**Kick-off: strapping press for lumber packs**

Sawmills are asking us for a stationary press that squares packs of sawn lumber, compresses them from above and from both sides, and binds them with polyester strap. It must also put a protector at each top edge and a batten under the pack, and pay out its own strap. We expect to sell 40 a year.

**Packs**
- 650 to 1,250 mm wide, 150 to 1,150 mm high, up to 2,700 kg.
- The mill's powered conveyors bring them in and take them away, with the underside 1,020 mm above the floor.

**Performance**
- 111.2 kN downward and 93.4 kN from each side.
- 1,200 N to draw a batten from under a full stack.
- 2.5 kN strap tension.
- One strap, with batten and protectors, within 30 s.

**Consumables**
- Strap 15.9 or 19.1 mm wide and 0.51 to 1.27 mm thick, on coils of 406 bore, 600 outside and 150 width.
- Battens 38 x 89 mm, cut to the pack's width; at least 150 on board.
- Fibreboard blanks 76 x 152 x 3 mm; at least 200 a side.

**Site**
- Dusty shed, up to 40 °C.
- 13 m across the line, 5 m headroom, 10 t in all, 19 mm floor anchors.
- 460 V three-phase, 63 A, 27 kW running load; air at 5.5 bar.

**Safety and service**
- People work under the raised press, so it must lock mechanically.
- No single failed contact may defeat an electrical stop.
- The sealing parts wear and must come out without stripping the machine.

**Cost:** at most $150,000 to build.

**Shop:** a general machinery builder with fabrication, machining, paint and assembly halls. Outside firms offer castings, forgings, plastics, printing, heat treatment, gears, springs, plating, hydraulics and controls.

# The design

**1. Which packs load the machine hardest**

A narrow pack is worst for the press, because the full 111.2 kN lands near mid-span. A tall pack is worst for the side arms, because its resultant acts high. I size for 650 mm width and 1,150 mm height. The opening is 1,474 x 1,321 mm, with 1,219 mm of platen travel and 457 mm for each arm.

**2. Pull the platen down**

Cylinders above the platen would push, through a 44.5 mm rod that stands b = 1,386 mm out of an equally long barrel. Even with a rigid barrel it buckles at 4.12EI/b² = 87 kN, only 1.6 times the 55.6 kN each must deliver, and I want 3. I stand two cylinders inside the platen's masts and let them pull:

- 2 x 6,552 mm² x 8.5 MPa = 111.4 kN.
- The force closes low in the frame, through saddles, columns, tower webs and reaction beam. The top ties only hold the guides in line.
- On a narrow pack the rear beam alone (80 x 300 x 10 tube, S355) sees 71.3 kNm / 431 cm³ = 165 MPa.

The rear shoe is 265 mm behind the cylinders. That moment puts 111.2 x 0.265 / (2 x 0.77) = 19 kN on a V roller rated at 60 kN static.

**3. A solid roller under the press**

The first roller takes the press force plus half the pack, 124.7 kN. Its moment is 124.7 x (1.659/4 - 0.65/8) = 41.6 kNm. A 127 mm tube with 10 mm wall would reach 417 MPa and yield. The solid S355 bar sees 207 MPa.

**4. Keep a wide platen level**

Two position-controlled valves could do this, but they add cost and depend on tuning. A 50 mm cross shaft with a pinion at each end, running on fixed racks, does it mechanically. I allow for a pack that resists 230 mm off centre: 111.2 x 0.23 / 2.57 = 10 kN at each rack. The shaft then twists by 0.9 mm at the pitch line.

**5. Side arms that clear low packs**

Arms hung from the platen would run into the bed on a low pack. I stand them on their own frame behind the platen, 50 mm clear of its rear shoe, so both motions have full travel.

- Each cylinder pulls 6,552 mm² x 14.3 MPa = 93.7 kN. The two pulls meet in a short anchor beam.
- One pinion between two racks centres the arms.
- The 250 x 150 x 12 arm sees 93.4 x 0.70 m / 548 cm³ = 119 MPa at its foot. Fatigue of that weld, and of the platen's, is still to be worked out.
- The arm stands 60 mm ahead of the front rail, so that rail's inner block can be pulled with 93.4 x 880 / 640 x 440 / 380 = 149 kN. I choose size 55 long blocks, 245 kN static.

**6. A strap path that changes height**

A fixed loop round the full opening would leave the sealer far above a low pack. The head therefore rides on the platen, and the upper track corners telescope in fixed side tracks with 2 mm clearance all round. Spring-hinged stainless gates close the top and bottom tracks for feeding, and rubber lips the side tracks; both give way as the strap tightens.

The batten enters through a gap in the right-hand path. A funnel corner below catches the strap tip. Its groove flares from 23 to 39 mm, which a T-slot cutter can't follow, so it is printed in PA12. The other three corners are milled aluminium.

**7. Tension and seal in one head**

Metal seals would be another consumable to load. I weld the strap with a hot copper blade.

- The 100 mm feed wheel gives 240 Nm / 0.05 m = 4.8 kN peak. Grip sets the limit: with 3 kN pinch, 72° wrap and friction 0.5, 1.5 x e^0.63 = 2.8 kN.
- One camshaft times two grippers, the press ram with its cutter, the heater and the counterplate. Disc springs absorb strap thickness.
- Pressing the weld on the thickest strap needs the most, about 3.9 kN x 18 mm/rad = 70 Nm for a few degrees; the drive gives 60 rated and 150 peak.

The head floats 30 mm each way between springs.

**8. Battens, protectors and strap store**

One stack of 150 battens would be 5.7 m high, above the headroom. Four lanes of 45 hold 180 in stacks of 1.71 m, and the cage shifts sideways to the next lane. At friction 0.5, pulling out the lowest 1,250 mm batten takes about 830 N. The chain gives 91 Nm / 0.0515 m = 1,767 N. Two air cylinders then lift the batten 57 mm to the pack.

The other small drives:

| Motion | Drive | Force |
|---|---|---|
| Cage | 72 Nm on 36 mm radius | 2 kN |
| Protector carriage | 12 Nm on 20 mm radius | 600 N |
| Blank pusher | 32 mm air cylinder, pulling | 370 N |

Feeding is faster than the reel can follow. Five dancer loops store 5 x 2 x 0.9 = 9 m, against a longest loop of about 7.8 m.

**9. Oil for a 30 s cycle**

Lowering at 150 mm/s takes 118 l/min. A 71 cm³ pump at about 1,750 rpm gives 124. Lifting fills the larger piston side, so it runs at about 128 mm/s.

**10. Services to moving parts**

An energy chain carries cables and air to the platen, and two small chains continue to the protector units. The cylinders' oil hoses stay out of it, since the barrels stay on the frame. Dust and heat call for IP55 cabinets, an air conditioner and an 8 kW oil cooler.

**Making, at 40 a year**

- **Frames:** sawn tube and laser-cut plate, jig-drilled, welded and painted. No casting patterns to pay for; even the roller housings are milled from block.
- **Guards and gates:** laser-cut sheet, either flat or with simple bends.
- **Tracks:** one HDPE extruded section, sawn to three lengths.
- **Racks and pinions:** C45, teeth cut and induction hardened.
- **Cams:** 16MnCr5, milled, case hardened and ground. Rams are O1 with hardened noses.
- **Ram block and head plate:** dowel holes reamed with the two screwed together, since two dowels carry the force of all three rams.
- **Bought:** cylinders, rails, bearings, motors, pump set, valves, cabinets and controls.

**Assembly and service**

1. Set the pedestals; bolt on the portal, then the side-compression frame from behind.
2. Press the bearings onto the roller journals, slide on the housings and bolt the rollers down.
3. Fit batten lift, tracked bed, V rails and lift cylinders.
4. Lower the platen in with its head, pin the rods and bolt the top ties. The 1.77 m masts must first pass over the 3.37 m columns, which takes more than the mill's 5 m, so steps 1 to 5 are done in our hall.
5. Fit equalizer, racks, protector units and guards.
6. At the mill, anchor the pedestals and set feeder, dispenser, console, power unit and cabinets; connect and test.

For service, two 40 mm pins go through the front columns under the masts. For the sealer, eight screws free the head's rod supports, and the head lifts out of the platen as a unit. On the bench, with the door off, the cartridge comes off with four screws and the ram block with four more.

**Check against the brief**

- **Pack width:** met. The arms take 560 to 1,474 mm, and the pusher centres battens from 646 mm, since its bar reaches to 323 mm from the middle. With push bar and feed beam 57 mm shorter, a 650 mm pack's batten would stop 55 mm off centre.
- **Pack height:** the opening meets it, 102 to 1,321 mm. On packs below 164 mm the protector units hang lower than the bed, so their room beside the outfeed conveyor is to be tested.
- **Pack weight and bed height:** met, 2,700 kg on two rollers at 1,020 mm; with the press on, the first sees 207 MPa of the 295 at which so thick a bar yields.
- **Press force:** cylinders give 111.4 kN. The front shoe presses 515 mm ahead of the first roller, so the outfeed conveyor's share is to be tested.
- **Side force:** cylinders give 93.7 kN, less friction in seals and rails. That loss is to be measured; the relief valve's 15 MPa would allow 98.3. To be tested at the rail screws: with screws every 120 mm under a 200 mm block, one M14 can carry 149 x 120 / 200 = 89 kN. They are class 12.9, with a proof load of 112 kN (class 8.8 would hold only 67), and the test must include their 16 mm of thread in the beam. But 89 kN exceeds a usual preload of three quarters of proof, 84 kN, so the rail would lift at each squeeze and tire the screws. They must stand closer, or the blocks further apart.
- **Batten force:** met by calculation. The batten pushes back above the chain and tilts the trolley in its guides, so I allow a quarter for the losses in chain and trolley: 1,200 / 0.75 x 0.0515 = 82 Nm. The 2.2 kW gear motor gives 91, only a tenth more, so I must measure the losses; at the same speed, one of 1.5 kW would give only 62.
- **Strap tension:** 2.8 kN calculated; grip to be tested.
- **Cycle:** about 28 s for the lowest, narrowest pack, allowing 3 s to seal; to be tested.
- **Consumables:** sizes fit: 19.1 mm strap in 20 mm chutes, 89 mm battens in 100 mm lanes, 76 mm blanks in 78 mm magazines. Feeding the thinnest strap is to be tested.
- **Stock:** met, 180 battens; the 895 mm magazines take 200 blanks, 600 mm high.
- **Space:** met, 11.6 m across and 4.34 m high.
- **Mass:** about 9 t estimated; to be weighed.
- **Supply:** motors total 27.3 kW, and don't all run together; air conditioner and 24 V supply come on top. The 27 kW running load is to be measured; at a power factor of 0.85 it draws 40 A of the 63; the air cylinders are sized at 5.5 bar, which leaves nothing for the regulator's pressure drop, so their forces below that must be worked out.
- **40 °C:** to be tested.
- **Dust:** cabinets are IP55, but wood dust can enter the head by its open underside and the vents over its hot blade, and catch fire. An air purge must be added.
- **Floor anchors:** pedestals, feeder and console have 22 mm holes for them. **Missed** at dispenser and power cabinet, whose 14 mm holes must become 22, with wider feet under the dispenser. The power unit has no anchor holes and stands by its weight.
- **Mechanical lock:** met for the platen's weight, at two heights: even 2 t would bend each pin with only 9.8 kN x 45 mm / 6.28 cm³ = 70 MPa. The pins have no switch and aren't meant to bear the press force, so the main breaker must be locked off first. A stop at the pins is **missed**: each needs a two-channel switch that stops all drives once it leaves its rest, and a hand pump, with a way back to the tank for the oil above the pistons, must then lift a settled platen off the pins. How the pump joins the circuit, past the counterbalance valves, is to be worked out.
- **Electrical stop:** two channels open contactors and remove drive torque; to be validated. On the oil side two dump valves work side by side, each on its own channel. If a single one stuck, platen and arms could press on until the pump had run down.
- **Sealer exchange:** met, since only the head leaves the machine. A spare ram block, however, must be reamed to its own head plate.
- **Cost:** not costed; the parts list must be priced against the $150,000 before release. Standard cylinders, stock sections and the mechanical equalizers serve it.

The model below still lacks the pin switches and their hand pump, the closer rail screws or wider-set blocks, the head's air purge and the larger anchor holes. I won't release the press before they are in.

design.py (build123d, millimetres) builds the pieces and their assembly, and ends with product, the parts list, where each made piece names the folder of its shop programs. Part 1 of 7:

FILE: design.py
"""Lumber strapping press with side compression, edge protector units, batten feeder and strap dispenser."""

import math
from collections import Counter
from functools import cache, wraps
from itertools import combinations

from build123d import *


# ---------------------------------------------------------------- main sizes
OPENING_W, OPENING_H = 1474, 1321
PLATEN_TRAVEL, ARM_TRAVEL = 1219, 457
BED_Z, STRAP_Y = 1020, 75  # the pack's underside; the strap plane
BOARD_W, BOARD_H = 89, 38
PACK_COLUMNS, PACK_ROWS, PACK_L, PACK_Y = 12, 18, 1220, -120
PLATE, PEDESTAL_H, ANCHOR_HOLE = 20, 590, 22  # holes for 3/4 inch floor anchors
BASE_Z = PEDESTAL_H + PLATE
LEG_L = PEDESTAL_H - 2 * PLATE

# pedestals
TOWER_BASE_X, TOWER_LEG_X, TOWER_LEG_Y = 1310, 1285, 190
TOWER_CAP_X, TOWER_CAP, TOWER_BOLTS = 1370, (570, 840), (470, 784)
INNER_X, INNER_LEG_Y, INNER_CAP, INNER_BOLTS = 715, 30, (210, 520), [(-76, -100), (76, -100)]
REAR_X, REAR_YS, REAR_LEG_Y, REAR_CAP, REAR_BOLTS = 890, (1130, 2500), 170, (360, 700), (280, 280)

# portal
COLUMN_X, COLUMN_Y, COLUMN_W, COLUMN_D, PORTAL_H = 1475, 310, 200, 100, 3370
INSIDE_X, OUTSIDE_X = COLUMN_X - COLUMN_W / 2, COLUMN_X + COLUMN_W / 2
INSIDE_Y, OUTSIDE_Y = COLUMN_Y - COLUMN_D / 2, COLUMN_Y + COLUMN_D / 2
COLUMN_WALL, TIE_H, TIE_BOLT_PITCH = 8, 160, 80
TIE_Z = PORTAL_H - TIE_H / 2
SILL_Z, REACTION_Y, REACTION_H, SADDLE_Z, SADDLE_H = 695, 260, 250, 1080, 100
V_RAIL_X, V_RAIL_Z, V_RAIL_L, V_RAIL_SCREWS = 1420, 2275, 2170, [-1000, -500, 0, 500, 1000]
PANEL_W, PANEL_ZS, PANEL_HS, PANEL_T, PANEL_EDGE = 652, (1573, 2198, 2823), (772, 472, 772), 3, 60
SAFETY_X, SAFETY_D, SAFETY_STROKE, LOW_SAFETY_Z = 1515, 40, 58, 1505
EYE_X, EYE_Z, EYE_PITCH, EYE_BAR_Z, EYE_BAR_Y, EYE_BRACKET_Y = 1420, 888, 140, 1110, 130, -390
TUBE_D, TUBE_EYE, TUBE_SLOPE, TUBE_ZS, TUBE_BENDS = 32, (3067, STRAP_Y, 3305), 47, (1545, 4325), (550, 1500)

# rollers
ROLLER_D, ROLLER_L, ROLLER_YS, BEARING_X = 127, 1570, (250, 1060, 2400), 818
ROLLER_Z, JOURNAL_D = BED_Z - ROLLER_D / 2, 50.04
HOUSING_Z, HOUSING_T, HOUSING_BOLTS = BASE_Z + REACTION_H, 40, [(22, -58), (22, 58)]

# platen
PLATEN_Z = BED_Z + OPENING_H + PLATE  # underside of the beams
BEAM_W, BEAM_H, BEAM_L = 80, 300, 2730
MAST_X, MAST_W, MAST_Y, MAST_H, MAST_SLOT = 1315, 210, 225, 1770, 130
GUSSET_W, GUSSET_FOOT, GUSSET_H, CHEEK_HOLE = 465, 330, 1100, (-195, 450)
FRONT_Y = -MAST_Y - BEAM_W  # the front beam's face
V_ROLLER_Y, V_ROLLER_ZS, WEB_T = 176, (130, 900), 25
SAFETY_Z = PLATEN_Z - SAFETY_D / 2 - 2
RAM_X, PIN_D, LUG_T, LUG_H, LUG_TOP, BORE, ROD_D = 1445, 35, 25, 60, 45.7, 101.6, 44.5
LOW_PIN_Z, HIGH_PIN_Z = SADDLE_Z + SADDLE_H / 2 + LUG_H, 3965
PORT_X, PORT_YS = 82, (-50, -85)  # where the hoses leave a cylinder
SHAFT_D, SHAFT_L, SHAFT_Z, PILLOW_X, PILLOW_H, PILLOW_BOLTS = 50, 2670, 2630, 1190, 57, 159  # UCP210
SHAFT_Y = FRONT_Y - PILLOW_H
MODULE, TOP_TEETH, SIDE_TEETH, RACK, BACKLASH, TOP_PIN_X = 4, 20, 30, 40, 0.3, 52  # teeth
POST_X, POST_W, POST_L, POST_WALL, POST_SCREWS = 1255, 175, 1370, 10, [-600, -200, 200, 600]
POST_Z = SHAFT_Z - 48 * math.pi * MODULE
RACK_Y = SHAFT_Y - MODULE * TOP_TEETH / 2
POST_Y = RACK_Y + MODULE - RACK - POST_WALL
BRACKET_L, BRACKET_BOLTS, BRACKET_RISE = 215, [42.5, 82.5], 38
RIB_XS, RIB_Z, RIB_H = (-780, -160, 540, 780), PLATEN_Z + 42, 272
CHAIN_ARM_X, CHAIN_ARM_Z, PLATEN_BOX_Y = -1205, 2815, -370

# strap track; seen from the front, the strap is fed clockwise
CORNER_X, CORNER_R, CORNER_T, HANGER_T, CORNER_HOLES, TRACK_W = 1105, 92, 28, 12, [(14, 116), (44, 116)], 23
TRACK_BASE, TRACK_STEP, TRACK_RAMP, CARRIER_YS, CARRIER_T, TRACK_SCREW_Y = 8, 1, 30, (-11, 29), 10, 22
TOP_CORNER_Z, LOW_CORNER_Z = RIB_Z - CARRIER_T - TRACK_BASE - CORNER_R, 914
LEFT_TRACK_L, RIGHT_TRACK_L, LOW_TRACK_L = 954, 574, 2208
LEFT_HINGES, RIGHT_HINGES, LOW_HINGES = (-330, 330), (-180, 180), (-850, -280, 280, 850)
GATE_T, GATE_BEND, GATE_Z, GATE_TOP, GATE_LIP, GATE_SWING, TONGUE_L, TONGUE_SLOPE = 3, 4, 9, -16, 15, 35, 24, 20
HINGE_L, HINGE_W, HINGE_T, HINGE_AXIS, HINGE_HOLES = 40, 22, 2.5, 4, [(-12, 14), (12, 14)]
HINGE_AT = (-TRACK_W / 2 - GATE_T - HINGE_AXIS, -TRACK_BASE - CARRIER_T - HINGE_AXIS)
SIDE_TRACK_X, SIDE_TRACK_ZS, SIDE_TRACK_L, SIDE_TRACK_D, LIP_L = CORNER_X + CORNER_R + 5, (850, 968), 1570, 20, 1370  # the batten passes under the right one
STRIP, STRIP_T, FINGER_END, CORNER_PLAY = (15, 13), 5, 23, 2  # a corner runs clear of its welded side track all round
STRIP_GAP = TRACK_W + 2 * (STRIP_T - STRIP[1])
CORNER_STEPS = [(CORNER_R - 17.5, TRACK_W - 2 * CORNER_PLAY), (CORNER_R - STRIP_T - CORNER_PLAY, STRIP_GAP - 2 * CORNER_PLAY)]  # beyond this radius it is so wide
FUNNEL_R, FUNNEL_SLOPE, FUNNEL_TOP, FUNNEL_DEPTH, FUNNEL_W = 80, 25, 8, 48, 39

# side compression
SIDE_Y, SIDE_GAUGE, SIDE_BEAM_W, SIDE_BEAM_H, SIDE_BEAM_L = 690, 380, 150, 190, 3200
SIDE_RAIL_X, SIDE_RAIL_L, SIDE_RAIL_SCREWS = 900, 1400, list(range(-660, 661, 120))
SIDE_RAIL_Z, SIDE_PLATE_Z, SIDE_PLATE_T = BASE_Z + SIDE_BEAM_H, BASE_Z + SIDE_BEAM_H + 70, 25
ARM_X, ARM_Y, ARM_W, ARM_D, ARM_H, WEAR_T, HEEL_H = OPENING_W / 2, 440, 250, 150, 1435, 25, 175
SIDE_BLOCK_XS, SIDE_BLOCK_BOLTS = (105, 745), (95, 116)  # from the arm's face; size 55 long flange blocks
SIDE_PIN_XS, SIDE_PIN_Z, SIDE_RACK_X, SIDE_RACK_L, SIDE_RACK_Z = (110, 1300), 715, 450, 1100, 824
SIDE_RACK_BOLTS, BUSH_D, STRINGER_X, STRINGER_L = [775, 870, 965], 44, 865, 1900

# bed and batten lift
LANE_Z, LIFT_X, LIFT_STROKE, LIFT_H, LIFT_BOLTS, YOKE_H, YOKE_SCREW_Y = 925, 350, 60, 112, 120, 194, 47
BED_LEG_Y, BED_FOOT_Z, BED_BOLT_YS, BED_RAIL_Z, APRON_Z, APRON_RIB_XS = -30, 750, (-215, -150), 795, 855, (-715, -260, 260, 715)
SUPPORT_L, GUIDE_POST, GUIDE_POST_AT, GUIDE_POST_ZS, BATTEN_GUIDE_L, BATTEN_GUIDE_BOLTS = 1600, (30, 50), (985, 0), (APRON_Z + 40, 1095), 185, (1060, 1082)

# edge protector units
UNIT_X, UNIT_Y, UNIT_Z, UNIT_TRAVEL = 810, FRONT_Y - 40, BED_Z + OPENING_H + 1, 545  # origin: the carriage's back face, the floor's underside
UNIT_RAIL_Z, UNIT_RAIL_L, UNIT_RAIL_SCREWS, UNIT_BLOCK_XS = 188, 2240, [-1080, -720, -360, 0, 360, 720, 1080], (-10, 205)
UNIT_MOTOR, UNIT_MOTOR_BOLTS, UNIT_MODULE, UNIT_TEETH, UNIT_SHAFT_D = (200, 100), [(-56, 0), (56, 0)], 2, 20, 14
UNIT_RACK_X, UNIT_RACK_L, UNIT_RACK_SCREWS, UNIT_STOP_XS = 730, 640, [-280, 0, 280], (130, 1095)
BLANK, MAGAZINE_W, MAGAZINE_D, MAGAZINE_Y, MAGAZINE_H, SHUTTLE_STROKE = (152, 76, 3), 162, 84, -113, 895, 80
CHUTE_END, CHUTE_TOP = STRAP_Y - 23 - UNIT_Y, 7.6  # the chute holds the foremost blank by its rear edge until the strap folds it
SHUTTLE_W, SHUTTLE_H, SHUTTLE_X, SHUTTLE_Y, SHUTTLE_Z, SHUTTLE_BOLTS = 120, 165, 20, -135, -45, [(-17, -17), (17, 17)]
SHUTTLE_KNEE, BRACKET_Y = 30, -136
BLOCK_25 = (35, 35)  # screws of a size 25 rail block

# strapping head; origin: on the strap inlet's axis, at the underside of the case and the counterplate
HEAD_Z, HEAD_X0, HEAD_X1, HEAD_H, HEAD_WALL, HEAD_DOOR, HEAD_FLOAT = BED_Z + OPENING_H + 22, -120, 500, 330, -40, 130, 30
FLOAT_YS, FLOAT_XS, FLOAT_D, FLOAT_Z, FLOAT_BOLTS, SUPPORT_BOLTS = (-45, 95), (-55, 435), 20, 363, (35, 40), 42
FEED, FEED_D, FEED_BORE, FEED_BOLTS = (50, 120), 100, 30, (134, 134)
PINCH_D, PINCH_SEAT, PINCH_STUD, LEVER_L, LEVER_TAIL, LEVER_Y, LEVER_W, LEVER_T = 60, 46.99, (20.04, 20.01), 100, 60, -24, 44, 20
GUIDE_SLOPE, GUIDE_END, GUIDE_BOLTS, DEFLECTOR_BOLTS, EXIT_BOLTS = 18, 176, [(12, 60), (55, 50)], [(112, 74), (146, 74)], [(326, 52), (474, 52)]
GUIDE_W, GUIDE_TOP, CHUTE_WALL, CHUTE_ROOM, INLET_L = 20, 86, 4, 44, (70, 110)
RETURN_XS, RETURN_FLOOR, RETURN_ROOF, RETURN_CHEEK, RETURN_HINGES = (HEAD_X0 + 1, 164), 10.5, 13, 5, (-70, 120)
EXIT_XS, EXIT_FLOOR, EXIT_ROOF, EXIT_CHEEK, EXIT_HINGES = (300, HEAD_X1 - 1), 16, 19.5, 4, (358, 440)
MOUTH_Z, FLARE, FLARE_SLOPE = 29, 3, 10
CAM_X, CAM_Z, CAM_PITCH, CAM_T, CAM_R, NOSE_R, HEX, HEX_PLAY, CAMSHAFT_D, CAM_JOURNAL_D = 232, 190, 31, 10, 25, 10, 27, 0.06, 20, 25.02
CAMS = {  # each dwell's first and last angle of the shaft, and its lift; the strap is fed at 0 and tensioned at 39
    "tip": [(39, 230, 4)],
    "loop": [(92, 230, 10)],
    "press": [(140, 146, 10.7), (222, 230, 13.8)],  # cuts and melts, then welds
    "heater": [(204, 420, 12)],
    "anvil": [(299, 303, 12)],
}
CHEEK_XS, CHEEK_T, CARTRIDGE_ZS, CHEEK_DOWEL_Z, GEARHEAD_BOLTS = (134.5, 329.5), 15, (122, 276), 248, (64, 64)
RAM_W, RAM_D, RAM_Z, TIP_RAM_Z, RAM_LUG_Z, RAM_TOP, RAM_EYE, RAM_EYE_Z = 30.9, 40, 24.1, 14.1, 133, CAM_Z - CAM_R, (25, 4), 21.1
RAM_TEETH, FORK_W, FORK_Z, CUTTER_Z, CUTTER_SEAT, CUTTER_EDGE_Z = [2.5 * k for k in range(-4, 6)], 13, 145, 45, 4, RAM_Z + 0.5
PLUNGER_D, PLUNGER_FORK, STACK_Z, STACK_L, RAM_ROLLER_D, ARM_ROLLER_D = 23, 12.2, 87, 44, 19, 16
RAM_PIN_Z = RAM_TOP - RAM_ROLLER_D / 2
BLOCK_ZS, BLOCK_BOLTS, BLOCK_W, LEDGE_Y, LEDGE_ZS = (45, 105), (110, 40), 134, -11.5, (-10, -0.05)
RAM_SPRING_SEAT = 24
PIVOT_Y, PIVOT_Z, SWING_X, SWING_T, SPRING_Z, SPRING_BAR_Y = -14, 300, 74, 10, 165, 110
ANVIL_T, PAD_X, PAD_Z, ANVIL_FRONT, ANVIL_SCREWS, ANVIL_NOSE, ANVIL_RAMP = 10, 24, 14, -17, (52, 74), (-55, 5.8), 25
HEATER_Y, HEATER_SCREW_ZS, BLADE_Z, BLADE_W, BLADE_T, BLADE_SCREW_XS = 70, (38, 56), 11.3, 29, 2, (-8, 8)
BOARD_AT, BOARD, BOARD_HOLES, HEAD_PLUG_X, HEAD_GLAND, DOOR_ZS = (415, 92), (110, 60), (100, 50), 42, (460, 160), (60, 270)

# batten feeder
STAND_XS, STAND_YS, STAND_LEG, STAND_T, STAND_CAP_T, FRAME_PAD_T, STAND_BOLT_Y = (1875, 3385), (-600, 750), 80, 12, 12, 15, 57
TAIL_X, TAIL_LEG_Y, FEED_BEAM_X, FEED_BEAM_L, FEED_BEAM_W, FEED_BEAM_H, FEED_BEAM_Z = 4712, 165, 1390, 3447, 190, 250, 785
TRACK_XS, TRACK_Z, TRACK_Y, TRACK_L, GUARD_SCREW_YS = (1875, 3445), 1070, 78, 1756, (-700, -150, 600)
CAGE_X, CAGE_L, CAGE_H, CAGE_FRONT, LANE_PITCH, LANE_W = 2735, 1316, 1935, -200, 200, 100
CAGE_POST_XS, GATE_BAR_ZS, CAGE_SHEET_Z, CAGE_RANGE = (2102, 2460, 2855, 3175, 3368), (1425, 2405), 2020, (-400, 200)
GATE_PIN, GATE_BAR, GATE_REACH, GATE_TAIL, GATE_PIN_D = (CAGE_X + CAGE_L / 2 + 15, 645), (30, 12), 715, 30, 10
STILE, STILE_YS, LATCH_Z, LATCH, LATCH_YS, LATCH_LIFT, KEEPER_Y = (12, 50), (200, 555), 1915, (10, 25), (-215, 590), 5, CAGE_FRONT + 12.5
LANE_YS = [STRAP_Y + k * LANE_PITCH for k in (-1, 0, 1, 2)]
AXLE_YS, AXLE_D, WHEEL_D, FLANGE_BOLTS, CAGE_MODULE, CAGE_TEETH = (-290, 675), 30, 72, 117, 3, 24  # UCFL206
AXLE_Z, CAGE_RACK_Y, CAGE_RACK_SCREWS, CLAW_SCREW_ZS = TRACK_Z + WHEEL_D / 2, -390, [-320, 0, 320], (-34, 44)
BATTEN_L, FED_BATTEN_L, STACKS = 1290, PACK_COLUMNS * BOARD_W, (31, 44, 45)
SPROCKET_XS, SPROCKET_TEETH, SPROCKET_BORE, CHAIN_PITCH, PUSHER_BOLTS = (1507, 4717), 17, 35, 19.05, (200, 120)  # ANSI 60
SPROCKET_R = CHAIN_PITCH * SPROCKET_TEETH / (2 * math.pi)
TROLLEY_X, TROLLEY_L, TROLLEY_Z, PUSHER_TRAVEL, PUSH_BAR_X = 4647, 220, 878, 3087, 3410  # centres battens from 646 long
STOP_XS = (TROLLEY_X - TROLLEY_L / 2 - PUSHER_TRAVEL - 10, TROLLEY_X + TROLLEY_L / 2 + 10)
LID_XS, LID_L, HANDLE_XS, PAN_SCREW = (3819, 4483), 658, (3954, 4378), (20, 50)

# dispenser
MAST_AT, DISPENSER_H, FOOT_H, REEL, REEL_D, COIL = (6640, 450), 1530, 70, (7082, 505), 630, (406, 600, 150)
COIL_Y, DISH, REEL_BOLTS, REEL_ARM_Y, REEL_BORE = 335, 40, (120, 120), 450, 35
BANK_Y, BANK_ZS, PULLEYS, PULLEY_D, PULLEY_W, DANCER_TRAVEL = 348, (255, 1460), 6, 125, 48, 900
DANCER_RAIL_Z, DANCER_RAIL_SCREWS = 805, [-480, -160, 160, 480]

# console
CONSOLE, DESK_W, DESK_D, DESK_Z, DESK_FRONT, DESK_SLOPE, DESK_Y = (3038, -1657), 610, 360, 915, 72, 30, -15
DESK_SCREWS, SCREEN, STOP_BUTTON, CONSOLE_GLANDS = (580, 330), (320, 240), (-200, 200), (-16, 16)

# power unit; origin: on the floor under the tank's middle
TANK, TANK_W, TANK_L, TANK_H, TANK_KEEL, TANK_CHINE, COVER_Z, COVER_D = (-3780, -45), 795, 1200, 675, 95, 175, 305, 420
DECK_T = 12
DECK_Z = TANK_H + DECK_T
COOLER_AT, COOLER_BOLTS = (15, -455), [(-220, 85), (220, 85)]
MOTOR_AT, MOTOR_BOLTS = (170, 0), (390, 241)  # IEC 180 on sole plates
MANIFOLD_AT, MANIFOLD_BOLTS = (-230, 110), [(0, -210), (0, 210)]
FILTER_AT, FILTER_BOLTS = (-300, -250), [(0, -72), (0, 72)]
BREATHER_AT, SUCTION_AT = (-345, -520), (170, 490)

# cabinets and energy chain
RACK_X, RACK_POST_Y, RACK_ZS, RUNG_ZS, RACK_ARM_ZS, HOSE_RAIL_Z = -2150, 385, (1215, 2950), (1400, 2025, 2350, 2590), (1255, 2876), 1095
TALL, TALL_AT, TALL_BOLT_ZS = (270, 850, 1715), (-2325, 0, 1225), (100, 1600)
SMALL, SMALL_AT, SMALL_BOLTS = (260, 548, 610), (-2320, -699, 1230), [(-80, 300), (80, 300)]
FLOOR, FLOOR_AT, PLINTH_H, FLOOR_BOLTS = (385, 1000, 1810), (-2772, 115, 200), 200, (310, 800)
COOLING, COOLING_Z, COOLING_BOLT_ZS, COOLING_DUCT_ZS = (345, 295, 955), 390, (80, 875), (240, 715)
POWER_UNITS = [(-300, 1400), (-100, 1400), (100, 1400), (300, 1400), (-300, 950), (-100, 950), (100, 950), (300, 950)]
CONTROL_UNITS = [(0, 1350), (-180, 950), (180, 950)]
ENTRY_D, ENTRY_YS, CABINET_EARTHS = 130, (-250, 250), [(y, 500) for y in range(-200, 1, 50)]
PORTAL_EARTHS, FEEDER_EARTH_X, DISPENSER_EARTH_Z, TANK_EARTH, CAGE_EARTH = [(x, 1170) for x in (-60, -20)], 2300, 300, (370, 300), (-222, 68)
AIR_Z, AIR_BOLTS = 1480, [(-55, 0), (55, 0)]
ENERGY_XS, ENERGY_Y, ENERGY_W, ENERGY_T, ENERGY_Z, ENERGY_END_Z = (-1705, CHAIN_ARM_X), -535, 130, 85, 3285, 2226
ENERGY_LINKS, ENERGY_BAR, TROUGH_AT = (12, 9, 3), 17, (-50, ENERGY_W / 2 + 16)  # links: rising, in the bend, falling

# ---------------------------------------------------------------- materials and finishes
S235, S355, C45, CASE = "mild steel S235", "structural steel S355", "steel C45", "case-hardening steel 16MnCr5"
O1, STAINLESS, ALUMINIUM, ACETAL, DC01 = "tool steel O1", "stainless steel 304", "aluminium 6061-T6", "acetal (POM)", "steel DC01"
COPPER, FOAM, TEMPERED, NYLON = "copper", "foam", "alloy steel 42CrMo4", "PA12"
DARK, GREY, LIGHT, WHITE = "#555958 paint", "#8e9090 paint", "#d2d2d0 paint", "#f6f6f4 paint"
ORANGE, AMBER, YELLOW, BLUE = "#e8602f paint", "#e88040 paint", "#e6b818 paint", "#8496aa paint"
BLACK, WOOD = "black plastic", "#e6d2b8 paint"

RIGHT, LEFT, BACK, FRONT, UP, DOWN = (1, 0, 0), (-1, 0, 0), (0, 1, 0), (0, -1, 0), (0, 0, 1), (0, 0, -1)
SIDES, CUT = (-1, 1), Mode.SUBTRACT
PLANES = {"X": (Plane.YZ, RIGHT), "Y": (Plane.XZ, BACK), "Z": (Plane.XY, UP)}
PITCH = {3: 0.5, 4: 0.7, 5: 0.8, 6: 1, 8: 1.25, 10: 1.5, 12: 1.75, 14: 2, 16: 2, 20: 2.5, 22: 1, 24: 3}
CLEAR = {3: 3.4, 4: 4.5, 5: 5.5, 6: 6.6, 8: 9, 10: 11, 12: 13.5, 14: 15.5, 16: 17.5, 20: 22}
HEXAGON = {8: (13, 5.3), 10: (16, 6.4), 12: (18, 7.5), 16: (24, 10), 20: (30, 12.5)}  # across flats, height
SOCKET = {3: (5.5, 2.5), 4: (7, 3), 5: (8.5, 4), 6: (10, 5), 8: (13, 6), 10: (16, 8), 12: (18, 10), 14: (21, 12), 16: (24, 14)}  # head, key
GLAND_D, GLAND_PITCH = 16, 1.5
SHARED = {  # sizes that serve in several places are one piece in the list
    **{f"ISO4762 {size}": f"Cap screw {size}" for size in ("M5x12", "M6x12", "M6x20", "M6x25", "M8x12", "M8x20", "M8x40", "M12x50")},
    "ISO4017 M8x20": "Bolt M8x20", "ISO4017 M12x25": "Bolt M12x25", "ISO4026 M8x12": "Set screw M8x12", "ISO7089 M6": "Washer M6",
    "ISO7380 M8x12": "Guard screw", "ISO4762 M8x65": "Guide screw", "ISO4026 M6x8": "Axle set screw", "parallel key DIN 6885 A 8 x 7 x 40": "Axle key",
}
KEYS = {14: (5, 5, 3), 20: (6, 6, 3.5), 30: (8, 7, 4), 35: (10, 8, 5)}  # DIN 6885: width, height, depth in the shaft

# ---------------------------------------------------------------- the list of pieces
PIECES, HOLES = {}, []


def piece(**entry):
    """Enters make_<piece> in the list of pieces; the shape is built once, and keeps its name and its table of holes."""

    def declare(make):
        folder = make.__name__.removeprefix("make_")
        name = folder.replace("_", " ").capitalize()
        PIECES[name] = dict(entry) if "bought" in entry else {"folder": folder, **entry}

        @cache
        @wraps(make)
        def build():
            HOLES.clear()
            part = make()
            part.label, part.holes = name, list(HOLES)
            threads = [{"male": h["kind"] == "stud", "d": h["d"], "pitch": h.get("pitch", PITCH[h["d"]]), "from": h["at"], "to": tuple(Vector(h["at"]) + Vector(h["way"]) * h["depth"])} for h in HOLES if h["kind"] in ("tap", "stud")]
            if threads and ("bought" in entry or "threads" in entry):
                PIECES[name]["threads"] = threads
            return part

        return build

    return declare


def made(material, finish, **more):
    return piece(material=material, finish=finish, **more)


def bought(name, finish, grams, **more):
    return piece(bought=name, finish=finish, grams=grams, **more)


# ---------------------------------------------------------------- sketches
def rect(w, h, at=(0, 0), r=0):
    with BuildSketch() as sketch:
        with Locations(at):
            RectangleRounded(w, h, r) if r else Rectangle(w, h)
    return sketch.sketch


def discs(d, *centres):
    with BuildSketch() as sketch:
        with Locations(*(centres or [(0, 0)])):
            Circle(d / 2)
    return sketch.sketch


def hexagon(flats):
    with BuildSketch() as sketch:
        RegularPolygon(flats / 2, 6, major_radius=False)
    return sketch.sketch


def outline(*corners):
    """A polygon; a third number rounds that corner."""
    with BuildSketch() as sketch:
        with BuildLine():
            Polyline(*[c[:2] for c in corners], close=True)
        make_face()
        for u, v, r in (c for c in corners if len(c) > 2):
            fillet(sketch.vertices().sort_by_distance((u, v, 0))[0], r)
    return sketch.sketch


def hollow(w, h, wall):
    """A structural tube's section."""
    with BuildSketch() as sketch:
        RectangleRounded(w, h, 2 * wall)
        RectangleRounded(w - 2 * wall, h - 2 * wall, wall, mode=CUT)
    return sketch.sketch


def angle(w, h, wall):
    """An angle's section, heel at the origin; the signs of w and h say where the legs point."""
    u, v = math.copysign(wall, w), math.copysign(wall, h)
    return outline((0, 0), (w, 0), (w, v), (u, v), (u, h), (0, h))


def channel(w, h, wall, turn=0):
    """A channel's section, back at the origin, w wide, with legs h long that point up until it is turned."""
    half = [(w / 2, 0), (w / 2, h), (w / 2 - wall, h), (w / 2 - wall, wall)]
    return outline(*[polar_turn(p, turn) for p in half + [(-u, v) for u, v in reversed(half)]])


def folded(path, t, r):
    """The section of sheet bent along a path, which is its middle; r is the inside radius."""
    runs = [(Vector(b) - Vector(a)).normalized() for a, b in zip(path, path[1:])]
    sides = []
    for side in SIDES:
        corners = []
        for point, a, b in zip(path, runs[:1] + runs, runs + runs[-1:]):
            p = Vector(point) + Vector(-a.Y - b.Y, a.X + b.X) * (side * t / 2 / (1 + a.dot(b)))
            corners.append((p.X, p.Y) if a is b else (p.X, p.Y, r if a.cross(b).Z * side > 0 else r + t))
        sides.append(corners)
    return outline(*sides[0], *reversed(sides[1]))


def polar(r, degrees):
    return r * math.cos(math.radians(degrees)), r * math.sin(math.radians(degrees))


def polar_turn(point, degrees):
    c, s = polar(1, degrees)
    return round(point[0] * c - point[1] * s, 9), round(point[0] * s + point[1] * c, 9)


def grid(w, h, at=(0, 0)):
    return [(at[0] + i * w / 2, at[1] + j * h / 2) for i in SIDES for j in SIDES]


def gear(module, teeth):
    """A 20 degree involute pinion with a tooth on its first axis."""
    pitch = module * teeth / 2
    base, root, tip = pitch * math.cos(math.radians(20)), pitch - 1.25 * module, pitch + module
    involute = lambda r: math.degrees(math.tan(a := math.acos(min(base / r, 1))) - a)
    half = lambda r: 90 / teeth - math.degrees(BACKLASH / 2 / pitch) + involute(pitch) - involute(r)
    foot = root + 0.55 * module  # where the root's radius meets the flank
    radii, toe = [foot + (tip - foot) * k / 4 for k in range(5)], half(foot) + math.degrees(0.33 * module / root)
    with BuildSketch() as sketch:
        with BuildLine():
            for a in (360 * k / teeth for k in range(teeth)):
                for side in SIDES:
                    Spline(*[polar(r, a + side * half(r)) for r in radii])
                    RadiusArc(polar(root, a + side * toe), polar(foot, a + side * half(foot)), -side * 0.55 * module)
                RadiusArc(polar(tip, a - half(tip)), polar(tip, a + half(tip)), -tip)
                RadiusArc(polar(root, a + toe), polar(root, a + 360 / teeth - toe), -root)
        make_face()
    return sketch.sketch


def rack_gaps(module, length, first=0):
    """The middles of a rack's tooth gaps, one of them at first."""
    pitch = math.pi * module
    return [u for k in range(-200, 200) if abs(u := first + k * pitch) < length / 2 - pitch]


def rack(module, length, height, first=0, turn=0):
    """A rack from the side, its pitch line on the first axis and its teeth up until it is turned."""
    half = lambda v: math.pi * module / 4 + BACKLASH / 2 + v * math.tan(math.radians(20))
    top, root = module, -1.25 * module
    teeth = [p for u in rack_gaps(module, length, first) for p in ((u - half(top), top), (u - half(root), root), (u + half(root), root), (u + half(top), top))]
    return outline(*[polar_turn(p, turn) for p in [(length / 2, top), (length / 2, top - height), (-length / 2, top - height), (-length / 2, top), *teeth]])


# ---------------------------------------------------------------- features
def along(axis, start, end, sketch, mode=Mode.ADD):
    """Extrudes a sketch between two places on an axis; its coordinates are the two other axes, in the order x, y, z."""
    plane, way = PLANES[axis]
    extrude(Pos(Vector(way) * start) * (plane * sketch), end - start, dir=way, mode=mode)


def turned(axis, profile, mode=Mode.ADD):
    """Revolves a profile of (radius, place on the axis)."""
    plane = {"X": Plane.YX, "Y": Plane.XY, "Z": Plane.XZ}[axis]
    revolve(plane * outline(*profile), Axis((0, 0, 0), PLANES[axis][1]), mode=mode)


def facing(point, way):
    """A place whose z axis points that way."""
    return Plane(point, z_dir=way).location


def holes(kind, d, way, depth, points, blind=False, **more):
    """Holes that enter at the points and run that way. A blind one ends in the drill's point, and a blind thread in three more pitches of core."""
    core = d - PITCH[d] if kind == "tap" else d
    deep = depth + 3 * PITCH[d] if kind == "tap" and blind else depth
    mouth = more.get("sink", d) / 2
    profile = [(0, 0), (mouth, 0)] + [(d / 2, mouth - d / 2)] * (mouth > d / 2) + [(d / 2, depth)] + [(core / 2, depth), (core / 2, deep)] * (deep > depth) + [(0, deep + 0.3 * core * blind)]
    with BuildPart() as tool:
        turned("Z", profile)
    with Locations(*[facing(p, way) for p in points]):
        add(tool.part, mode=CUT)
    HOLES.extend({"kind": kind, "d": d, "at": tuple(p), "way": tuple(way), "depth": depth, "blind": blind, **more} for p in points)


def drill(d, way, depth, points, blind=False):
    holes("drill", d, way, depth, points, blind)


def clear(m, way, depth, points):
    """Clearance holes for screws of that size."""
    holes("drill", CLEAR[m], way, depth, points)


def countersink(m, way, depth, points):
    """For ISO 10642 screws."""
    holes("drill", CLEAR[m], way, depth, points, sink=round(2.24 * m + 0.1, 1))


def tap(m, way, depth, points, blind=False):
    holes("tap", m, way, depth, points, blind)


def gland_hole(way, depth, points):
    holes("tap", GLAND_D, way, depth, points, pitch=GLAND_PITCH)


def ream(d, way, depth, points, blind=False):
    holes("ream", d, way, depth, points, blind)


def stud(m, way, length, point):
    with Locations(facing(point, way)):
        Cylinder(m / 2, length, align=(Align.CENTER, Align.CENTER, Align.MIN))
    HOLES.append({"kind": "stud", "d": m, "at": point, "way": way, "depth": length})


def key_seat(axis, d, middle, length):
    """A DIN 6885 seat in a shaft, facing up."""
    w, _, depth = KEYS[d]
    size, at = ((length, w), (middle, 0)) if axis == "X" else ((w, length), (0, middle))
    along("Z", d / 2 - depth, d / 2, rect(*size, at, w / 2 - 0.001), CUT)


def keyway(axis, d, start, end):
    """A DIN 6885 keyway in a hub, above the axis."""
    w, h, depth = KEYS[d]
    top = d / 2 - depth + h + 0.3
    along(axis, start, end, rect(w, top, (0, top / 2)), CUT)


def xy(z, points):
    return [(x, y, z) for x, y in points]


def xz(y, points):
    return [(x, y, z) for x, z in points]


def yz(x, points):
    return [(x, y, z) for y, z in points]


# ---------------------------------------------------------------- standard parts; screws in what turns or shakes are set with thread locker
def standard(part, role, spec, **more):
    """Enters a standard part in the list of pieces, under its size if it is shared and else under its role."""
    part.role, part.label = role, SHARED.get(spec, role)
    PIECES[part.label] = {"bought": spec, **more}
    return part


@cache
def screw(name, spec):
    """An ISO screw: the origin is under its head, and the shank points down."""
    kind, size = spec.split()
    d, length = (int(v) for v in size[1:].split("x"))
    with BuildPart() as part:
        turned("Z", [(0, -length), (d / 2 - 0.6, -length), (d / 2, 0.6 - length), (d / 2, 0), (0, 0)])
        if kind == "ISO4017":
            along("Z", 0, HEXAGON[d][1], hexagon(HEXAGON[d][0]))
        elif kind == "ISO4762":
            along("Z", 0, d, discs(SOCKET[d][0]))
            along("Z", 0.45 * d, d, hexagon(SOCKET[d][1]), CUT)
        elif kind == "ISO7380":
            turned("Z", [(0, 0), (0.875 * d, 0), (0.875 * d, 0.08 * d), (0.75 * d, 0.3 * d), (0.4 * d, 0.55 * d), (0, 0.55 * d)])
            along("Z", 0.2 * d, 0.55 * d, hexagon(0.62 * d), CUT)
        elif kind == "ISO10642":
            turned("Z", [(0, 0), (1.12 * d, 0), (d / 2, -0.62 * d), (0, -0.62 * d)])
            along("Z", -0.35 * d, 0, hexagon(0.62 * d), CUT)
        elif kind == "ISO4026":
            along("Z", -0.45 * d, 0, hexagon(d / 2), CUT)
    return standard(part.part, name, spec)


@cache
def dowel(name, d, length):
    with BuildPart() as part:
        turned("Z", [(0, 0), (d / 2 - 0.6, 0), (d / 2, 0.6), (d / 2, length - 0.6), (d / 2 - 0.6, length), (0, length)])
    return standard(part.part, name, f"ISO2338 {d}x{length}")


@cache
def key(name, d, length):
    """A parallel key along x, as it lies on top of a shaft of that size."""
    w, h, depth = KEYS[d]
    with BuildPart() as part:
        along("Z", d / 2 - depth, d / 2 - depth + h, rect(length, w, r=w / 2 - 0.001))
    return standard(part.part, name, f"parallel key DIN 6885 A {w} x {h} x {length}", finish="steel", material=C45)


@cache
def ring(name, spec, bore, outside, width, **more):
    """A washer, stand-off or bearing ring, standing on z = 0."""
    with BuildPart() as part:
        along("Z", 0, width, discs(outside))
        along("Z", 0, width, discs(bore), CUT)
    return standard(part.part, name, spec, **more)


@piece(bought=f"GLAND M{GLAND_D}")
def make_gland():
    with BuildPart() as part:
        turned("Z", [(5, -8), (8, -8), (8, 0), (7.6, 0), (7.6, 5.5), (10.6, 5.5), (10.6, 19), (10.05, 20.1), (7.6, 25), (5, 25)])
        along("Z", 0, 3.5, hexagon(19) - discs(12))
    return part.part


# ---------------------------------------------------------------- pedestals
def base_plate(w, d, t=PLATE, edge=45):
    along("Z", 0, t, rect(w, d, r=10))
    drill(ANCHOR_HOLE, DOWN, t, xy(t, grid(w - 2 * edge, d - 2 * edge)))


@made(S235, GREY)
def make_tower_base():
    with BuildPart() as part:
        base_plate(570, 960)
    return part.part


@made(S235, GREY)
def make_tower_leg():
    with BuildPart() as part:
        along("Z", 0, LEG_L, hollow(200, 200, 8))
        drill(8, FRONT, 8, [(0, 100, 40)])  # vent
    return part.part


@made(S235, GREY)
def make_tower_cap():
    with BuildPart() as part:
        along("Z", 0, PLATE, rect(*TOWER_CAP, r=10))
        tap(20, DOWN, PLATE, xy(PLATE, grid(*TOWER_BOLTS)))
    return part.part


@made(S235, GREY)
def make_inner_base():
    with BuildPart() as part:
        base_plate(190, 670)
    return part.part


@made(S235, GREY)
def make_inner_leg():
    with BuildPart() as part:
        along("Z", 0, LEG_L, hollow(100, 350, 8))
        drill(8, FRONT, 8, [(0, 175, 40)])  # vent
    return part.part


@made(S235, GREY)
def make_inner_cap():
    with BuildPart() as part:
        along("Z", 0, PLATE, rect(*INNER_CAP, r=10))
        tap(20, DOWN, PLATE, xy(PLATE, INNER_BOLTS))
    return part.part


@made(S235, GREY)
def make_rear_base():
    with BuildPart() as part:
        base_plate(360, 960)
    return part.part


@made(S235, GREY)
def make_rear_leg():
    with BuildPart() as part:
        along("Z", 0, LEG_L, hollow(180, 150, 8))
        drill(8, FRONT, 8, [(0, 75, 40)])  # vent
    return part.part


@made(S235, GREY)
def make_rear_cap():
    with BuildPart() as part:
        along("Z", 0, PLATE, rect(*REAR_CAP, r=10))
        tap(20, DOWN, PLATE, xy(PLATE, grid(*REAR_BOLTS)))
    return part.part


# ---------------------------------------------------------------- portal
@made(S355, DARK)
def make_tower_foot():
    with BuildPart() as part:
        along("Z", 0, PLATE, rect(*TOWER_CAP, r=10))
        clear(20, DOWN, PLATE, xy(PLATE, grid(*TOWER_BOLTS)))
    return part.part


@made(S355, DARK)
def make_inner_foot():
    with BuildPart() as part:
        along("Z", 0, PLATE, rect(*INNER_CAP, r=10))
        clear(20, DOWN, PLATE, xy(PLATE, INNER_BOLTS))
    return part.part


def panel_screw_zs():
    return [z + s * (h / 2 - PANEL_EDGE) for z, h in zip(PANEL_ZS, PANEL_HS) for s in SIDES]


def bracket_bolts():
    """Where the rack posts' brackets are bolted to the right front column, as x and z."""
    return [(POST_X + BRACKET_L / 2 + u, POST_Z + s * (POST_L / 2 + BRACKET_RISE)) for u in BRACKET_BOLTS for s in SIDES]


def column(side, end):
    """The column on that side (x) and end (y) of the portal; the front ones also take safety pin, the left rear one earth wires and air unit."""
    across, up = lambda x: side * (x - COLUMN_X), lambda z: z - BASE_Z
    with BuildPart() as part:
        along("Z", 0, up(PORTAL_H), hollow(COLUMN_W, COLUMN_D, COLUMN_WALL))
        clear(16, (side, 0, 0), COLUMN_WALL, [(-side * COLUMN_W / 2, 0, up(TIE_Z + s * TIE_BOLT_PITCH / 2)) for s in SIDES])
        drill(25, (-side, 0, 0), COLUMN_WALL, [(side * COLUMN_W / 2, 0, up(TIE_Z + s * TIE_BOLT_PITCH / 2)) for s in SIDES])  # for the key
        tap(8, (-side, 0, 0), COLUMN_WALL, [(side * COLUMN_W / 2, 0, up(z)) for z in panel_screw_zs()])
        tap(8, (0, end, 0), COLUMN_WALL, [(across(V_RAIL_X), -end * COLUMN_D / 2, up(V_RAIL_Z + z)) for z in V_RAIL_SCREWS])
        tap(8, (side, 0, 0), COLUMN_WALL, [(-side * COLUMN_W / 2, 0, up(EYE_BAR_Z))])
        if side < 0 < end:
            tap(6, FRONT, COLUMN_WALL, [(x, COLUMN_D / 2, up(z)) for x, z in PORTAL_EARTHS + [(u, AIR_Z + v) for u, v in AIR_BOLTS]])
        if end < 0:
            drill(SAFETY_D + 0.5, BACK, COLUMN_D, [(across(SAFETY_X), -COLUMN_D / 2, up(z)) for z in (LOW_SAFETY_Z, SAFETY_Z)])
            tap(8, BACK, COLUMN_WALL, [(across(x), -COLUMN_D / 2, up(z)) for x, z in bracket_bolts()])
            tap(6, BACK, COLUMN_WALL, [(across(EYE_X), -COLUMN_D / 2, up(EYE_Z + s * EYE_PITCH / 2)) for s in SIDES])
    return part.part


@made(S355, DARK)
def make_left_front_column():
    return column(-1, -1)


@made(S355, DARK)
def make_right_front_column():
    return column(1, -1)


@made(S355, DARK)
def make_left_rear_column():
    return column(-1, 1)


@made(S355, DARK)
def make_right_rear_column():
    return column(1, 1)


@made(S235, DARK)
def make_column_cap():
    with BuildPart() as part:
        along("Z", 0, 6, rect(COLUMN_W - 6, COLUMN_D - 6, r=13))
    return part.part


@made(S355, DARK)
def make_sill():
    with BuildPart() as part:
        along("X", -INSIDE_X, INSIDE_X, hollow(COLUMN_D, 100, 6))
        drill(8, UP, 6, [(0, 0, -50)])  # vent
    return part.part


def housing_bolts(y=0):
    return [(s * (BEARING_X + u), y + v) for s in SIDES for u, v in HOUSING_BOLTS]


@made(S355, DARK)
def make_reaction_beam():
    with BuildPart() as part:
        along("X", -INSIDE_X, INSIDE_X, hollow(200, REACTION_H, 12))
        tap(12, DOWN, 12, xy(REACTION_H / 2, housing_bolts(ROLLER_YS[0] - REACTION_Y)))
    return part.part


@made(S355, DARK)
def make_base_tie():
    with BuildPart() as part:
        along("Y", -INSIDE_Y, REACTION_Y - 100, hollow(100, h := BED_FOOT_Z - BASE_Z, 12))
        tap(12, DOWN, 12, [(0, y, h / 2) for y in BED_BOLT_YS])
    return part.part


@made(S355, DARK)
def make_lift_seat():
    """Carries the batten lift"""
    with BuildPart() as part:
        along("Z", 0, PLATE, rect(2 * INNER_X - INNER_CAP[0], 220, (0, 25)))
        clear(8, UP, PLATE, xy(0, grid(2 * LIFT_X, LIFT_BOLTS)))
    return part.part


@made(S355, DARK)
def make_tower_web():
    with BuildPart() as part:
        along("X", 0, 12, rect(2 * INSIDE_Y, 290, (0, 145)))
        along("X", 0, 12, discs(80, (-160, 120)), CUT)  # hose way
    return part.part


@made(S355, DARK)
def make_knee():
    with BuildPart() as part:
        along("Y", -6, 6, outline((0, 0), (0, 200), (-20, 200), (-200, 20), (-200, 0)))
    return part.part


@made(S355, DARK)
def make_saddle():
    """The tower's cross beam, on which the lift cylinder stands."""
    with BuildPart() as part:
        along("Y", -INSIDE_Y, INSIDE_Y, hollow(COLUMN_W, SADDLE_H, 12))
        drill(25, UP, SADDLE_H, [(RAM_X + PORT_X - COLUMN_X, y, -SADDLE_H / 2) for y in PORT_YS])  # hose ways
    return part.part


def lug():
    """Its flat top leaves the clevis a degree of play, and keeps the cylinder upright while it is fitted."""
    with BuildPart() as part:
        along("Y", -LUG_T / 2, LUG_T / 2, outline((-60, 0), (60, 0), (44, LUG_H + LUG_TOP, 6), (-44, LUG_H + LUG_TOP, 6)))
        ream(PIN_D, BACK, LUG_T, [(0, -LUG_T / 2, LUG_H)])
    return part.part


@made(S355, DARK)
def make_frame_lug():
    return lug()


@made(S355, DARK)
def make_tower_head():
    with BuildPart() as part:
        along("Y", -INSIDE_Y, INSIDE_Y, hollow(40, TIE_H, 5))
        drill(45, LEFT, 40, [(20, s * 200, 25) for s in SIDES])  # for lifting hooks
    return part.part


@made(S235, DARK)
def make_tube_arm():
    with BuildPart() as part:
        along("X", 0, TUBE_EYE[0] + 15 - OUTSIDE_X, hollow(50, 50, 3))
    return part.part


@made(S235, DARK)
def make_tube_eye():
    with BuildPart() as part:
        along("X", -35, 35, hollow(60, 60, 4))
    return part.part


@made(S355, DARK)
def make_top_tie():
    with BuildPart() as part:
        along("X", PLATE - INSIDE_X, INSIDE_X - PLATE, hollow(COLUMN_D, TIE_H, 8))
    return part.part


@made(S355, DARK)
def make_tie_end():
    with BuildPart() as part:
        along("X", -PLATE, 0, rect(COLUMN_D, TIE_H, r=16))
        tap(16, LEFT, PLATE, [(0, 0, s * TIE_BOLT_PITCH / 2) for s in SIDES])
    return part.part


def guard_panel(h):
    with BuildPart() as part:
        along("X", 0, PANEL_T, rect(PANEL_W, h, r=4))
        clear(8, RIGHT, PANEL_T, yz(0, grid(2 * COLUMN_Y, h - 2 * PANEL_EDGE)))
    return part.part


@made(S235, YELLOW)
def make_long_panel():
    return guard_panel(PANEL_HS[0])


@made(S235, YELLOW)
def make_short_panel():
    return guard_panel(PANEL_HS[1])


@bought("hardened V guide rail 40 x 24, 2170 long", "blackened steel", 11000)
def make_v_rail():
    with BuildPart() as part:
        along("Z", -V_RAIL_L / 2, V_RAIL_L / 2, outline((-20, 0), (20, 0), (20, 6), (2, 24), (-2, 24), (-20, 6)))
        clear(8, FRONT, 24, [(0, 24, z) for z in V_RAIL_SCREWS])
        drill(14, FRONT, 15, [(0, 24, z) for z in V_RAIL_SCREWS])
    return part.part


@made(TEMPERED, ORANGE)
def make_safety_pin():
    """Drawn back; pushed in to its head, it lies under the mast."""
    length = COLUMN_D + 22 + 10
    with BuildPart() as part:
        turned("Y", [(0, -12), (24, -12), (26, -10), (26, 0), (SAFETY_D / 2, 0), (SAFETY_D / 2, length + 26), (SAFETY_D / 2 - 3, length + 29), (0, length + 29)])
    return part.part


@made(S235, ORANGE)
def make_eye_bar():
    with BuildPart() as part:
        along("Y", EYE_BAR_Y - 590, EYE_BAR_Y + 590, rect(6, 50))
        clear(8, RIGHT, 6, [(-3, s * COLUMN_Y, 0) for s in SIDES])
    return part.part


@made(S235, ORANGE)
def make_eye_bracket():
    with BuildPart() as part:
        along("Z", -220, 80, rect(6, 50))
    return part.part


@bought("photo eye 24 V PNP in a protective housing, M12 plug", ORANGE, 450)
def make_photo_eye():
    with BuildPart() as part:
        along("Y", -40, 0, rect(72, 175, r=6))
        drill(22, LEFT, 3, [(36, -20, 30)])
        drill(22, RIGHT, 3, [(-36, -20, 30)])
        clear(6, BACK, 40, [(0, -40, s * EYE_PITCH / 2) for s in SIDES])
        drill(11, BACK, 30, [(0, -40, s * EYE_PITCH / 2) for s in SIDES])
    return part.part


# ---------------------------------------------------------------- rollers
@made(S355, ORANGE)
def make_roller():
    with BuildPart() as part:
        along("X", -ROLLER_L / 2, ROLLER_L / 2, discs(ROLLER_D))
        for s in SIDES:
            drill(20, (-s, 0, 0), 25, [(s * ROLLER_L / 2, 0, 0)], blind=True)
    return part.part


@made(S355, "steel")
def make_roller_journal():
    """Turned apart and welded on, since the roller is longer than the lathe"""
    seat = BEARING_X - ROLLER_L / 2
    with BuildPart() as part:
        turned("X", [(0, -20), (9, -20), (9.95, -19), (9.95, 0), (50, 0), (50, 18), (30, 18), (30, seat), (JOURNAL_D / 2, seat), (JOURNAL_D / 2, seat + 22), (24, seat + 23), (0, seat + 23)])
    return part.part


@made(S355, DARK)
def make_roller_housing():
    """For a 22210 spherical roller bearing; the seat is 90 H7, and slides over the outer ring, which stands still under its load."""
    low = HOUSING_Z - ROLLER_Z
    with BuildPart() as part:
        along("X", 0, HOUSING_T, outline((-73, low), (73, low), (73, 62, 5), (-73, 62, 5)))
        turned("X", [(0, 0), (45.5, 0), (45, 0.5), (45, 23), (40, 23), (40, 27), (0, 27)], CUT)
        clear(12, DOWN, 62 - low, xy(62, HOUSING_BOLTS))
    return part.part


@bought("sealed spherical roller bearing 22210, 50 x 90 x 23", "steel", 340)
def make_roller_inner_ring():
    with BuildPart() as part:
        turned("X", [(25, 0), (33, 0), (33, 4), (38, 4), (38, 19), (33, 19), (33, 23), (25, 23)])
    return part.part


@bought("sealed spherical roller bearing 22210, 50 x 90 x 23", "steel", 290)
def make_roller_outer_ring():
    with BuildPart() as part:
        turned("X", [(33.05, 0), (45, 0), (45, 23), (33.05, 23), (33.05, 19.05), (38.05, 19.05), (38.05, 3.95), (33.05, 3.95)])
    return part.part


# ---------------------------------------------------------------- hydraulic cylinders
def clevis(way):
    """Two ears round the origin, whose root lies that way along z."""
    for s in SIDES:
        along("Y", s * 25.5 - 12.5, s * 25.5 + 12.5, outline((-36, way * 46), (36, way * 46), (36, -way * 36, 35), (-36, -way * 36, 35)))
    drill(PIN_D, BACK, 76, [(0, -38, 0)])


def barrel(stroke):
    """An NFPA tie-rod cylinder with an MP1 clevis, from its pin."""
    top = 80 + stroke + 60 + 30
    with BuildPart() as part:
        clevis(1)
        along("Z", 46, 100, rect(128, 128, r=8))
        along("Z", 100, top - 54, discs(115))
        along("Z", top - 54, top, rect(128, 128, r=8))
        along("Z", 100, top - 54, discs(16, *grid(100, 100)))
        along("Z", 80, top - 30, discs(BORE), CUT)
        along("Z", top - 30, top, discs(ROD_D + 0.1), CUT)
        for y, z in zip(PORT_YS, (73, top - 27)):
            along("Z", z - 15, z + 15, rect(36, 30 - y, (PORT_X, y / 2), 6))  # SAE 12 port with its elbow
    return part.part


def piston_rod(pins, stroke):
    """Fully out, with its pin that far from the barrel's."""
    piston = 80 + stroke - pins
    with BuildPart() as part:
        clevis(-1)
        along("Z", -80, -46, rect(72, 76, r=6))
        along("Z", piston + 60, -80, discs(ROD_D))
        along("Z", piston, piston + 60, discs(BORE - 0.1))
    return part.part

LIFT_CYLINDER = "hydraulic cylinder 101.6 x 44.5, stroke 1219, 21 MPa, cushioned, with counterbalance valve and position transducer"
SIDE_CYLINDER = "hydraulic cylinder 101.6 x 44.5, stroke 457, 21 MPa, cushioned"


@bought(LIFT_CYLINDER, DARK, 52000)
def make_lift_barrel():
    return barrel(PLATEN_TRAVEL)


@bought(LIFT_CYLINDER, "chrome", 24000)
def make_lift_rod():
    return piston_rod(HIGH_PIN_Z - LOW_PIN_Z, PLATEN_TRAVEL)


@bought(SIDE_CYLINDER, DARK, 28000)
def make_side_barrel():
    return barrel(ARM_TRAVEL)


@bought(SIDE_CYLINDER, "chrome", 12000)
def make_side_rod():
    return piston_rod(SIDE_PIN_XS[1] - SIDE_PIN_XS[0], ARM_TRAVEL)


@made(TEMPERED, "zinc steel")
def make_clevis_pin():
    r = PIN_D / 2 - 0.04
    with BuildPart() as part:
        turned("Y", [(0, -44), (20, -44), (21, -43), (21, -38), (r, -38), (r, 38.2), (16.5, 38.2), (16.5, 39.8), (r, 39.8), (r, 43), (r - 1, 44), (0, 44)])  # groove for DIN 471
    return part.part


@bought("circlip DIN 471 35 x 1.5", "blackened steel", 4, flexible=True, material="spring steel")
def make_circlip():
    with BuildPart() as part:
        turned("Y", [(16.5, 38.25), (20.5, 38.25), (20.5, 39.75), (16.5, 39.75)])
        along("Y", 38, 40, rect(4, 10, (0, 18)), CUT)
    return part.part


# ---------------------------------------------------------------- platen
@made(S355, ORANGE)
def make_mast_cheek():
    with BuildPart() as part:
        along("Y", -PLATE / 2, PLATE / 2, outline((-GUSSET_W, 0), (MAST_W, 0), (MAST_W, MAST_H), (0, MAST_H), (0, GUSSET_H), (-GUSSET_W, GUSSET_FOOT)))
        for z in V_ROLLER_ZS:
            along("Y", -PLATE / 2, PLATE / 2, rect(270, 146, (MAST_W, z), 12), CUT)  # room for a guide roller
        along("Y", -PLATE / 2, PLATE / 2, discs(46, (RAM_X - MAST_X, HIGH_PIN_Z - PLATEN_Z)), CUT)
        along("Y", -PLATE / 2, PLATE / 2, discs(70, CHEEK_HOLE), CUT)
    return part.part


@made(S355, ORANGE)
def make_mast_web():
    """From the edge of the mast's slot."""
    with BuildPart() as part:
        along("X", -WEB_T / 2, WEB_T / 2, rect(w := MAST_Y - PLATE - MAST_SLOT / 2, MAST_H, (w / 2, MAST_H / 2)))
        tap(24, RIGHT, WEB_T, [(-WEB_T / 2, V_ROLLER_Y - MAST_SLOT / 2, z) for z in V_ROLLER_ZS])
    return part.part


@made(S355, ORANGE)
def make_mast_cap():
    with BuildPart() as part:
        along("Y", PLATE - MAST_Y, MAST_Y - PLATE, hollow(180, 100, 12))
        drill(8, UP, 12, [(0, 120, -50)])  # vent
    return part.part


@made(S355, ORANGE, folder="frame_lug")
def make_mast_lug():
    return lug()


def unit_rack_z():
    return UNIT_Z + UNIT_MOTOR[1] - UNIT_MODULE * UNIT_TEETH / 2


@made(S355, ORANGE)
def make_front_beam():
    middle = PLATEN_Z + BEAM_H / 2
    with BuildPart() as part:
        along("X", -BEAM_L / 2, BEAM_L / 2, hollow(BEAM_W, BEAM_H, 10))
        tap(6, BACK, 10, [(x, -BEAM_W / 2, UNIT_Z + UNIT_RAIL_Z - middle) for x in UNIT_RAIL_SCREWS])
        tap(6, BACK, 10, [(s * UNIT_RACK_X + x, -BEAM_W / 2, unit_rack_z() - 13 - middle) for s in SIDES for x in UNIT_RACK_SCREWS])
        clear(16, BACK, 10, [(s * PILLOW_X, -BEAM_W / 2, SHAFT_Z - PILLOW_BOLTS / 2 - middle) for s in SIDES])
    return part.part


@made(S355, ORANGE)
def make_pillow_nut():
    """Welded inside the front beam"""
    with BuildPart() as part:
        along("X", -20, 20, rect(PLATE, 40, (PLATE / 2, 0)))
        tap(16, BACK, PLATE, [(0, 0, 0)])
    return part.part


@made(S355, ORANGE)
def make_rear_beam():
    with BuildPart() as part:
        along("X", -BEAM_L / 2, BEAM_L / 2, hollow(BEAM_W, BEAM_H, 10))
    return part.part


@made(S355, ORANGE)
def make_platen_rib():
    """Between the beams; the middle two carry the head's rods"""
    with BuildPart() as part:
        along("X", -PLATE / 2, PLATE / 2, rect(2 * MAST_Y, RIB_H, (0, RIB_H / 2)))
        along("X", -PLATE / 2, PLATE / 2, rect(160, 160, (-100, RIB_H / 2), 40), CUT)
        tap(6, DOWN, 16, [(0, STRAP_Y + y + s * SUPPORT_BOLTS / 2, RIB_H) for y in FLOAT_YS for s in SIDES], blind=True)
    return part.part


@made(S355, ORANGE)
def make_press_shoe():
    with BuildPart() as part:
        along("X", -700, 700, rect(100, PLATE, (0, PLATE / 2)))
    return part.part


@made(S355, ORANGE)
def make_front_shoe():
    with BuildPart() as part:
        along("X", -150, 150, rect(100, PLATE, (0, PLATE / 2)))
    return part.part


@made(S235, ORANGE)
def make_chain_tray():
    with BuildPart() as part:
        along("X", -1000, 1000, angle(-50, 125, 6))
    return part.part


@made(S355, ORANGE)
def make_pillow_post():
    with BuildPart() as part:
        along("Z", 0, 100, rect(60, BEAM_W))
        tap(16, BACK, 32, [(0, -BEAM_W / 2, SHAFT_Z + PILLOW_BOLTS / 2 - PLATEN_Z - BEAM_H)], blind=True)
    return part.part


@made(S235, ORANGE)
def make_unit_stop():
    with BuildPart() as part:
        along("Y", -52, 0, rect(30, 40))
    return part.part


@made(S235, DARK)
def make_chain_arm():
    with BuildPart() as part:
        along("Y", ENERGY_Y - ENERGY_W / 2 - 10, -MAST_Y, hollow(70, 70, 6))
        tap(6, DOWN, 6, [(0, PLATEN_BOX_Y + s * 40, 35) for s in SIDES])
    return part.part


@bought("junction box 140 x 140 x 170, IP65, with terminals and air valves 24 V", GREY, 2200)
def make_platen_box():
    with BuildPart() as part:
        along("Z", 0, 6, rect(140, 100, (35, 0), 6))
        along("Z", 6, 170, rect(140, 62, (35, 0), 6))
        clear(6, DOWN, 6, [(0, s * 40, 6) for s in SIDES])
    return part.part


@bought("tape switch, 4-wire, self-adhesive, 2000 long", YELLOW, 400)
def make_tape_switch():
    with BuildPart() as part:
        along("X", -1000, 1000, outline((0, -10), (8, -7), (8, 7), (0, 10)))
    return part.part


@bought("V-groove track roller 150, sealed, C0 60 kN, on an eccentric sleeve 56 with M24 screw", "steel", 6200)
def make_v_roller():
    """Takes 19 kN when only the rear shoe presses; wheel and sleeve are drawn as one"""
    middle = V_RAIL_X - MAST_X - PLATE
    with BuildPart() as part:
        turned("X", [(0, 0), (28, 0), (28, middle - 23), (75, middle - 23), (75, middle - 17.05), (57.95, middle), (75, middle + 17.05), (75, middle + 23), (0, middle + 23)])
        along("X", middle + 13, middle + 23, hexagon(19), CUT)
        stud(24, LEFT, WEB_T, (0, 0, 0))
    return part.part


# ---------------------------------------------------------------- top equalizer
def pinion_x():
    return POST_X + POST_WALL + 2
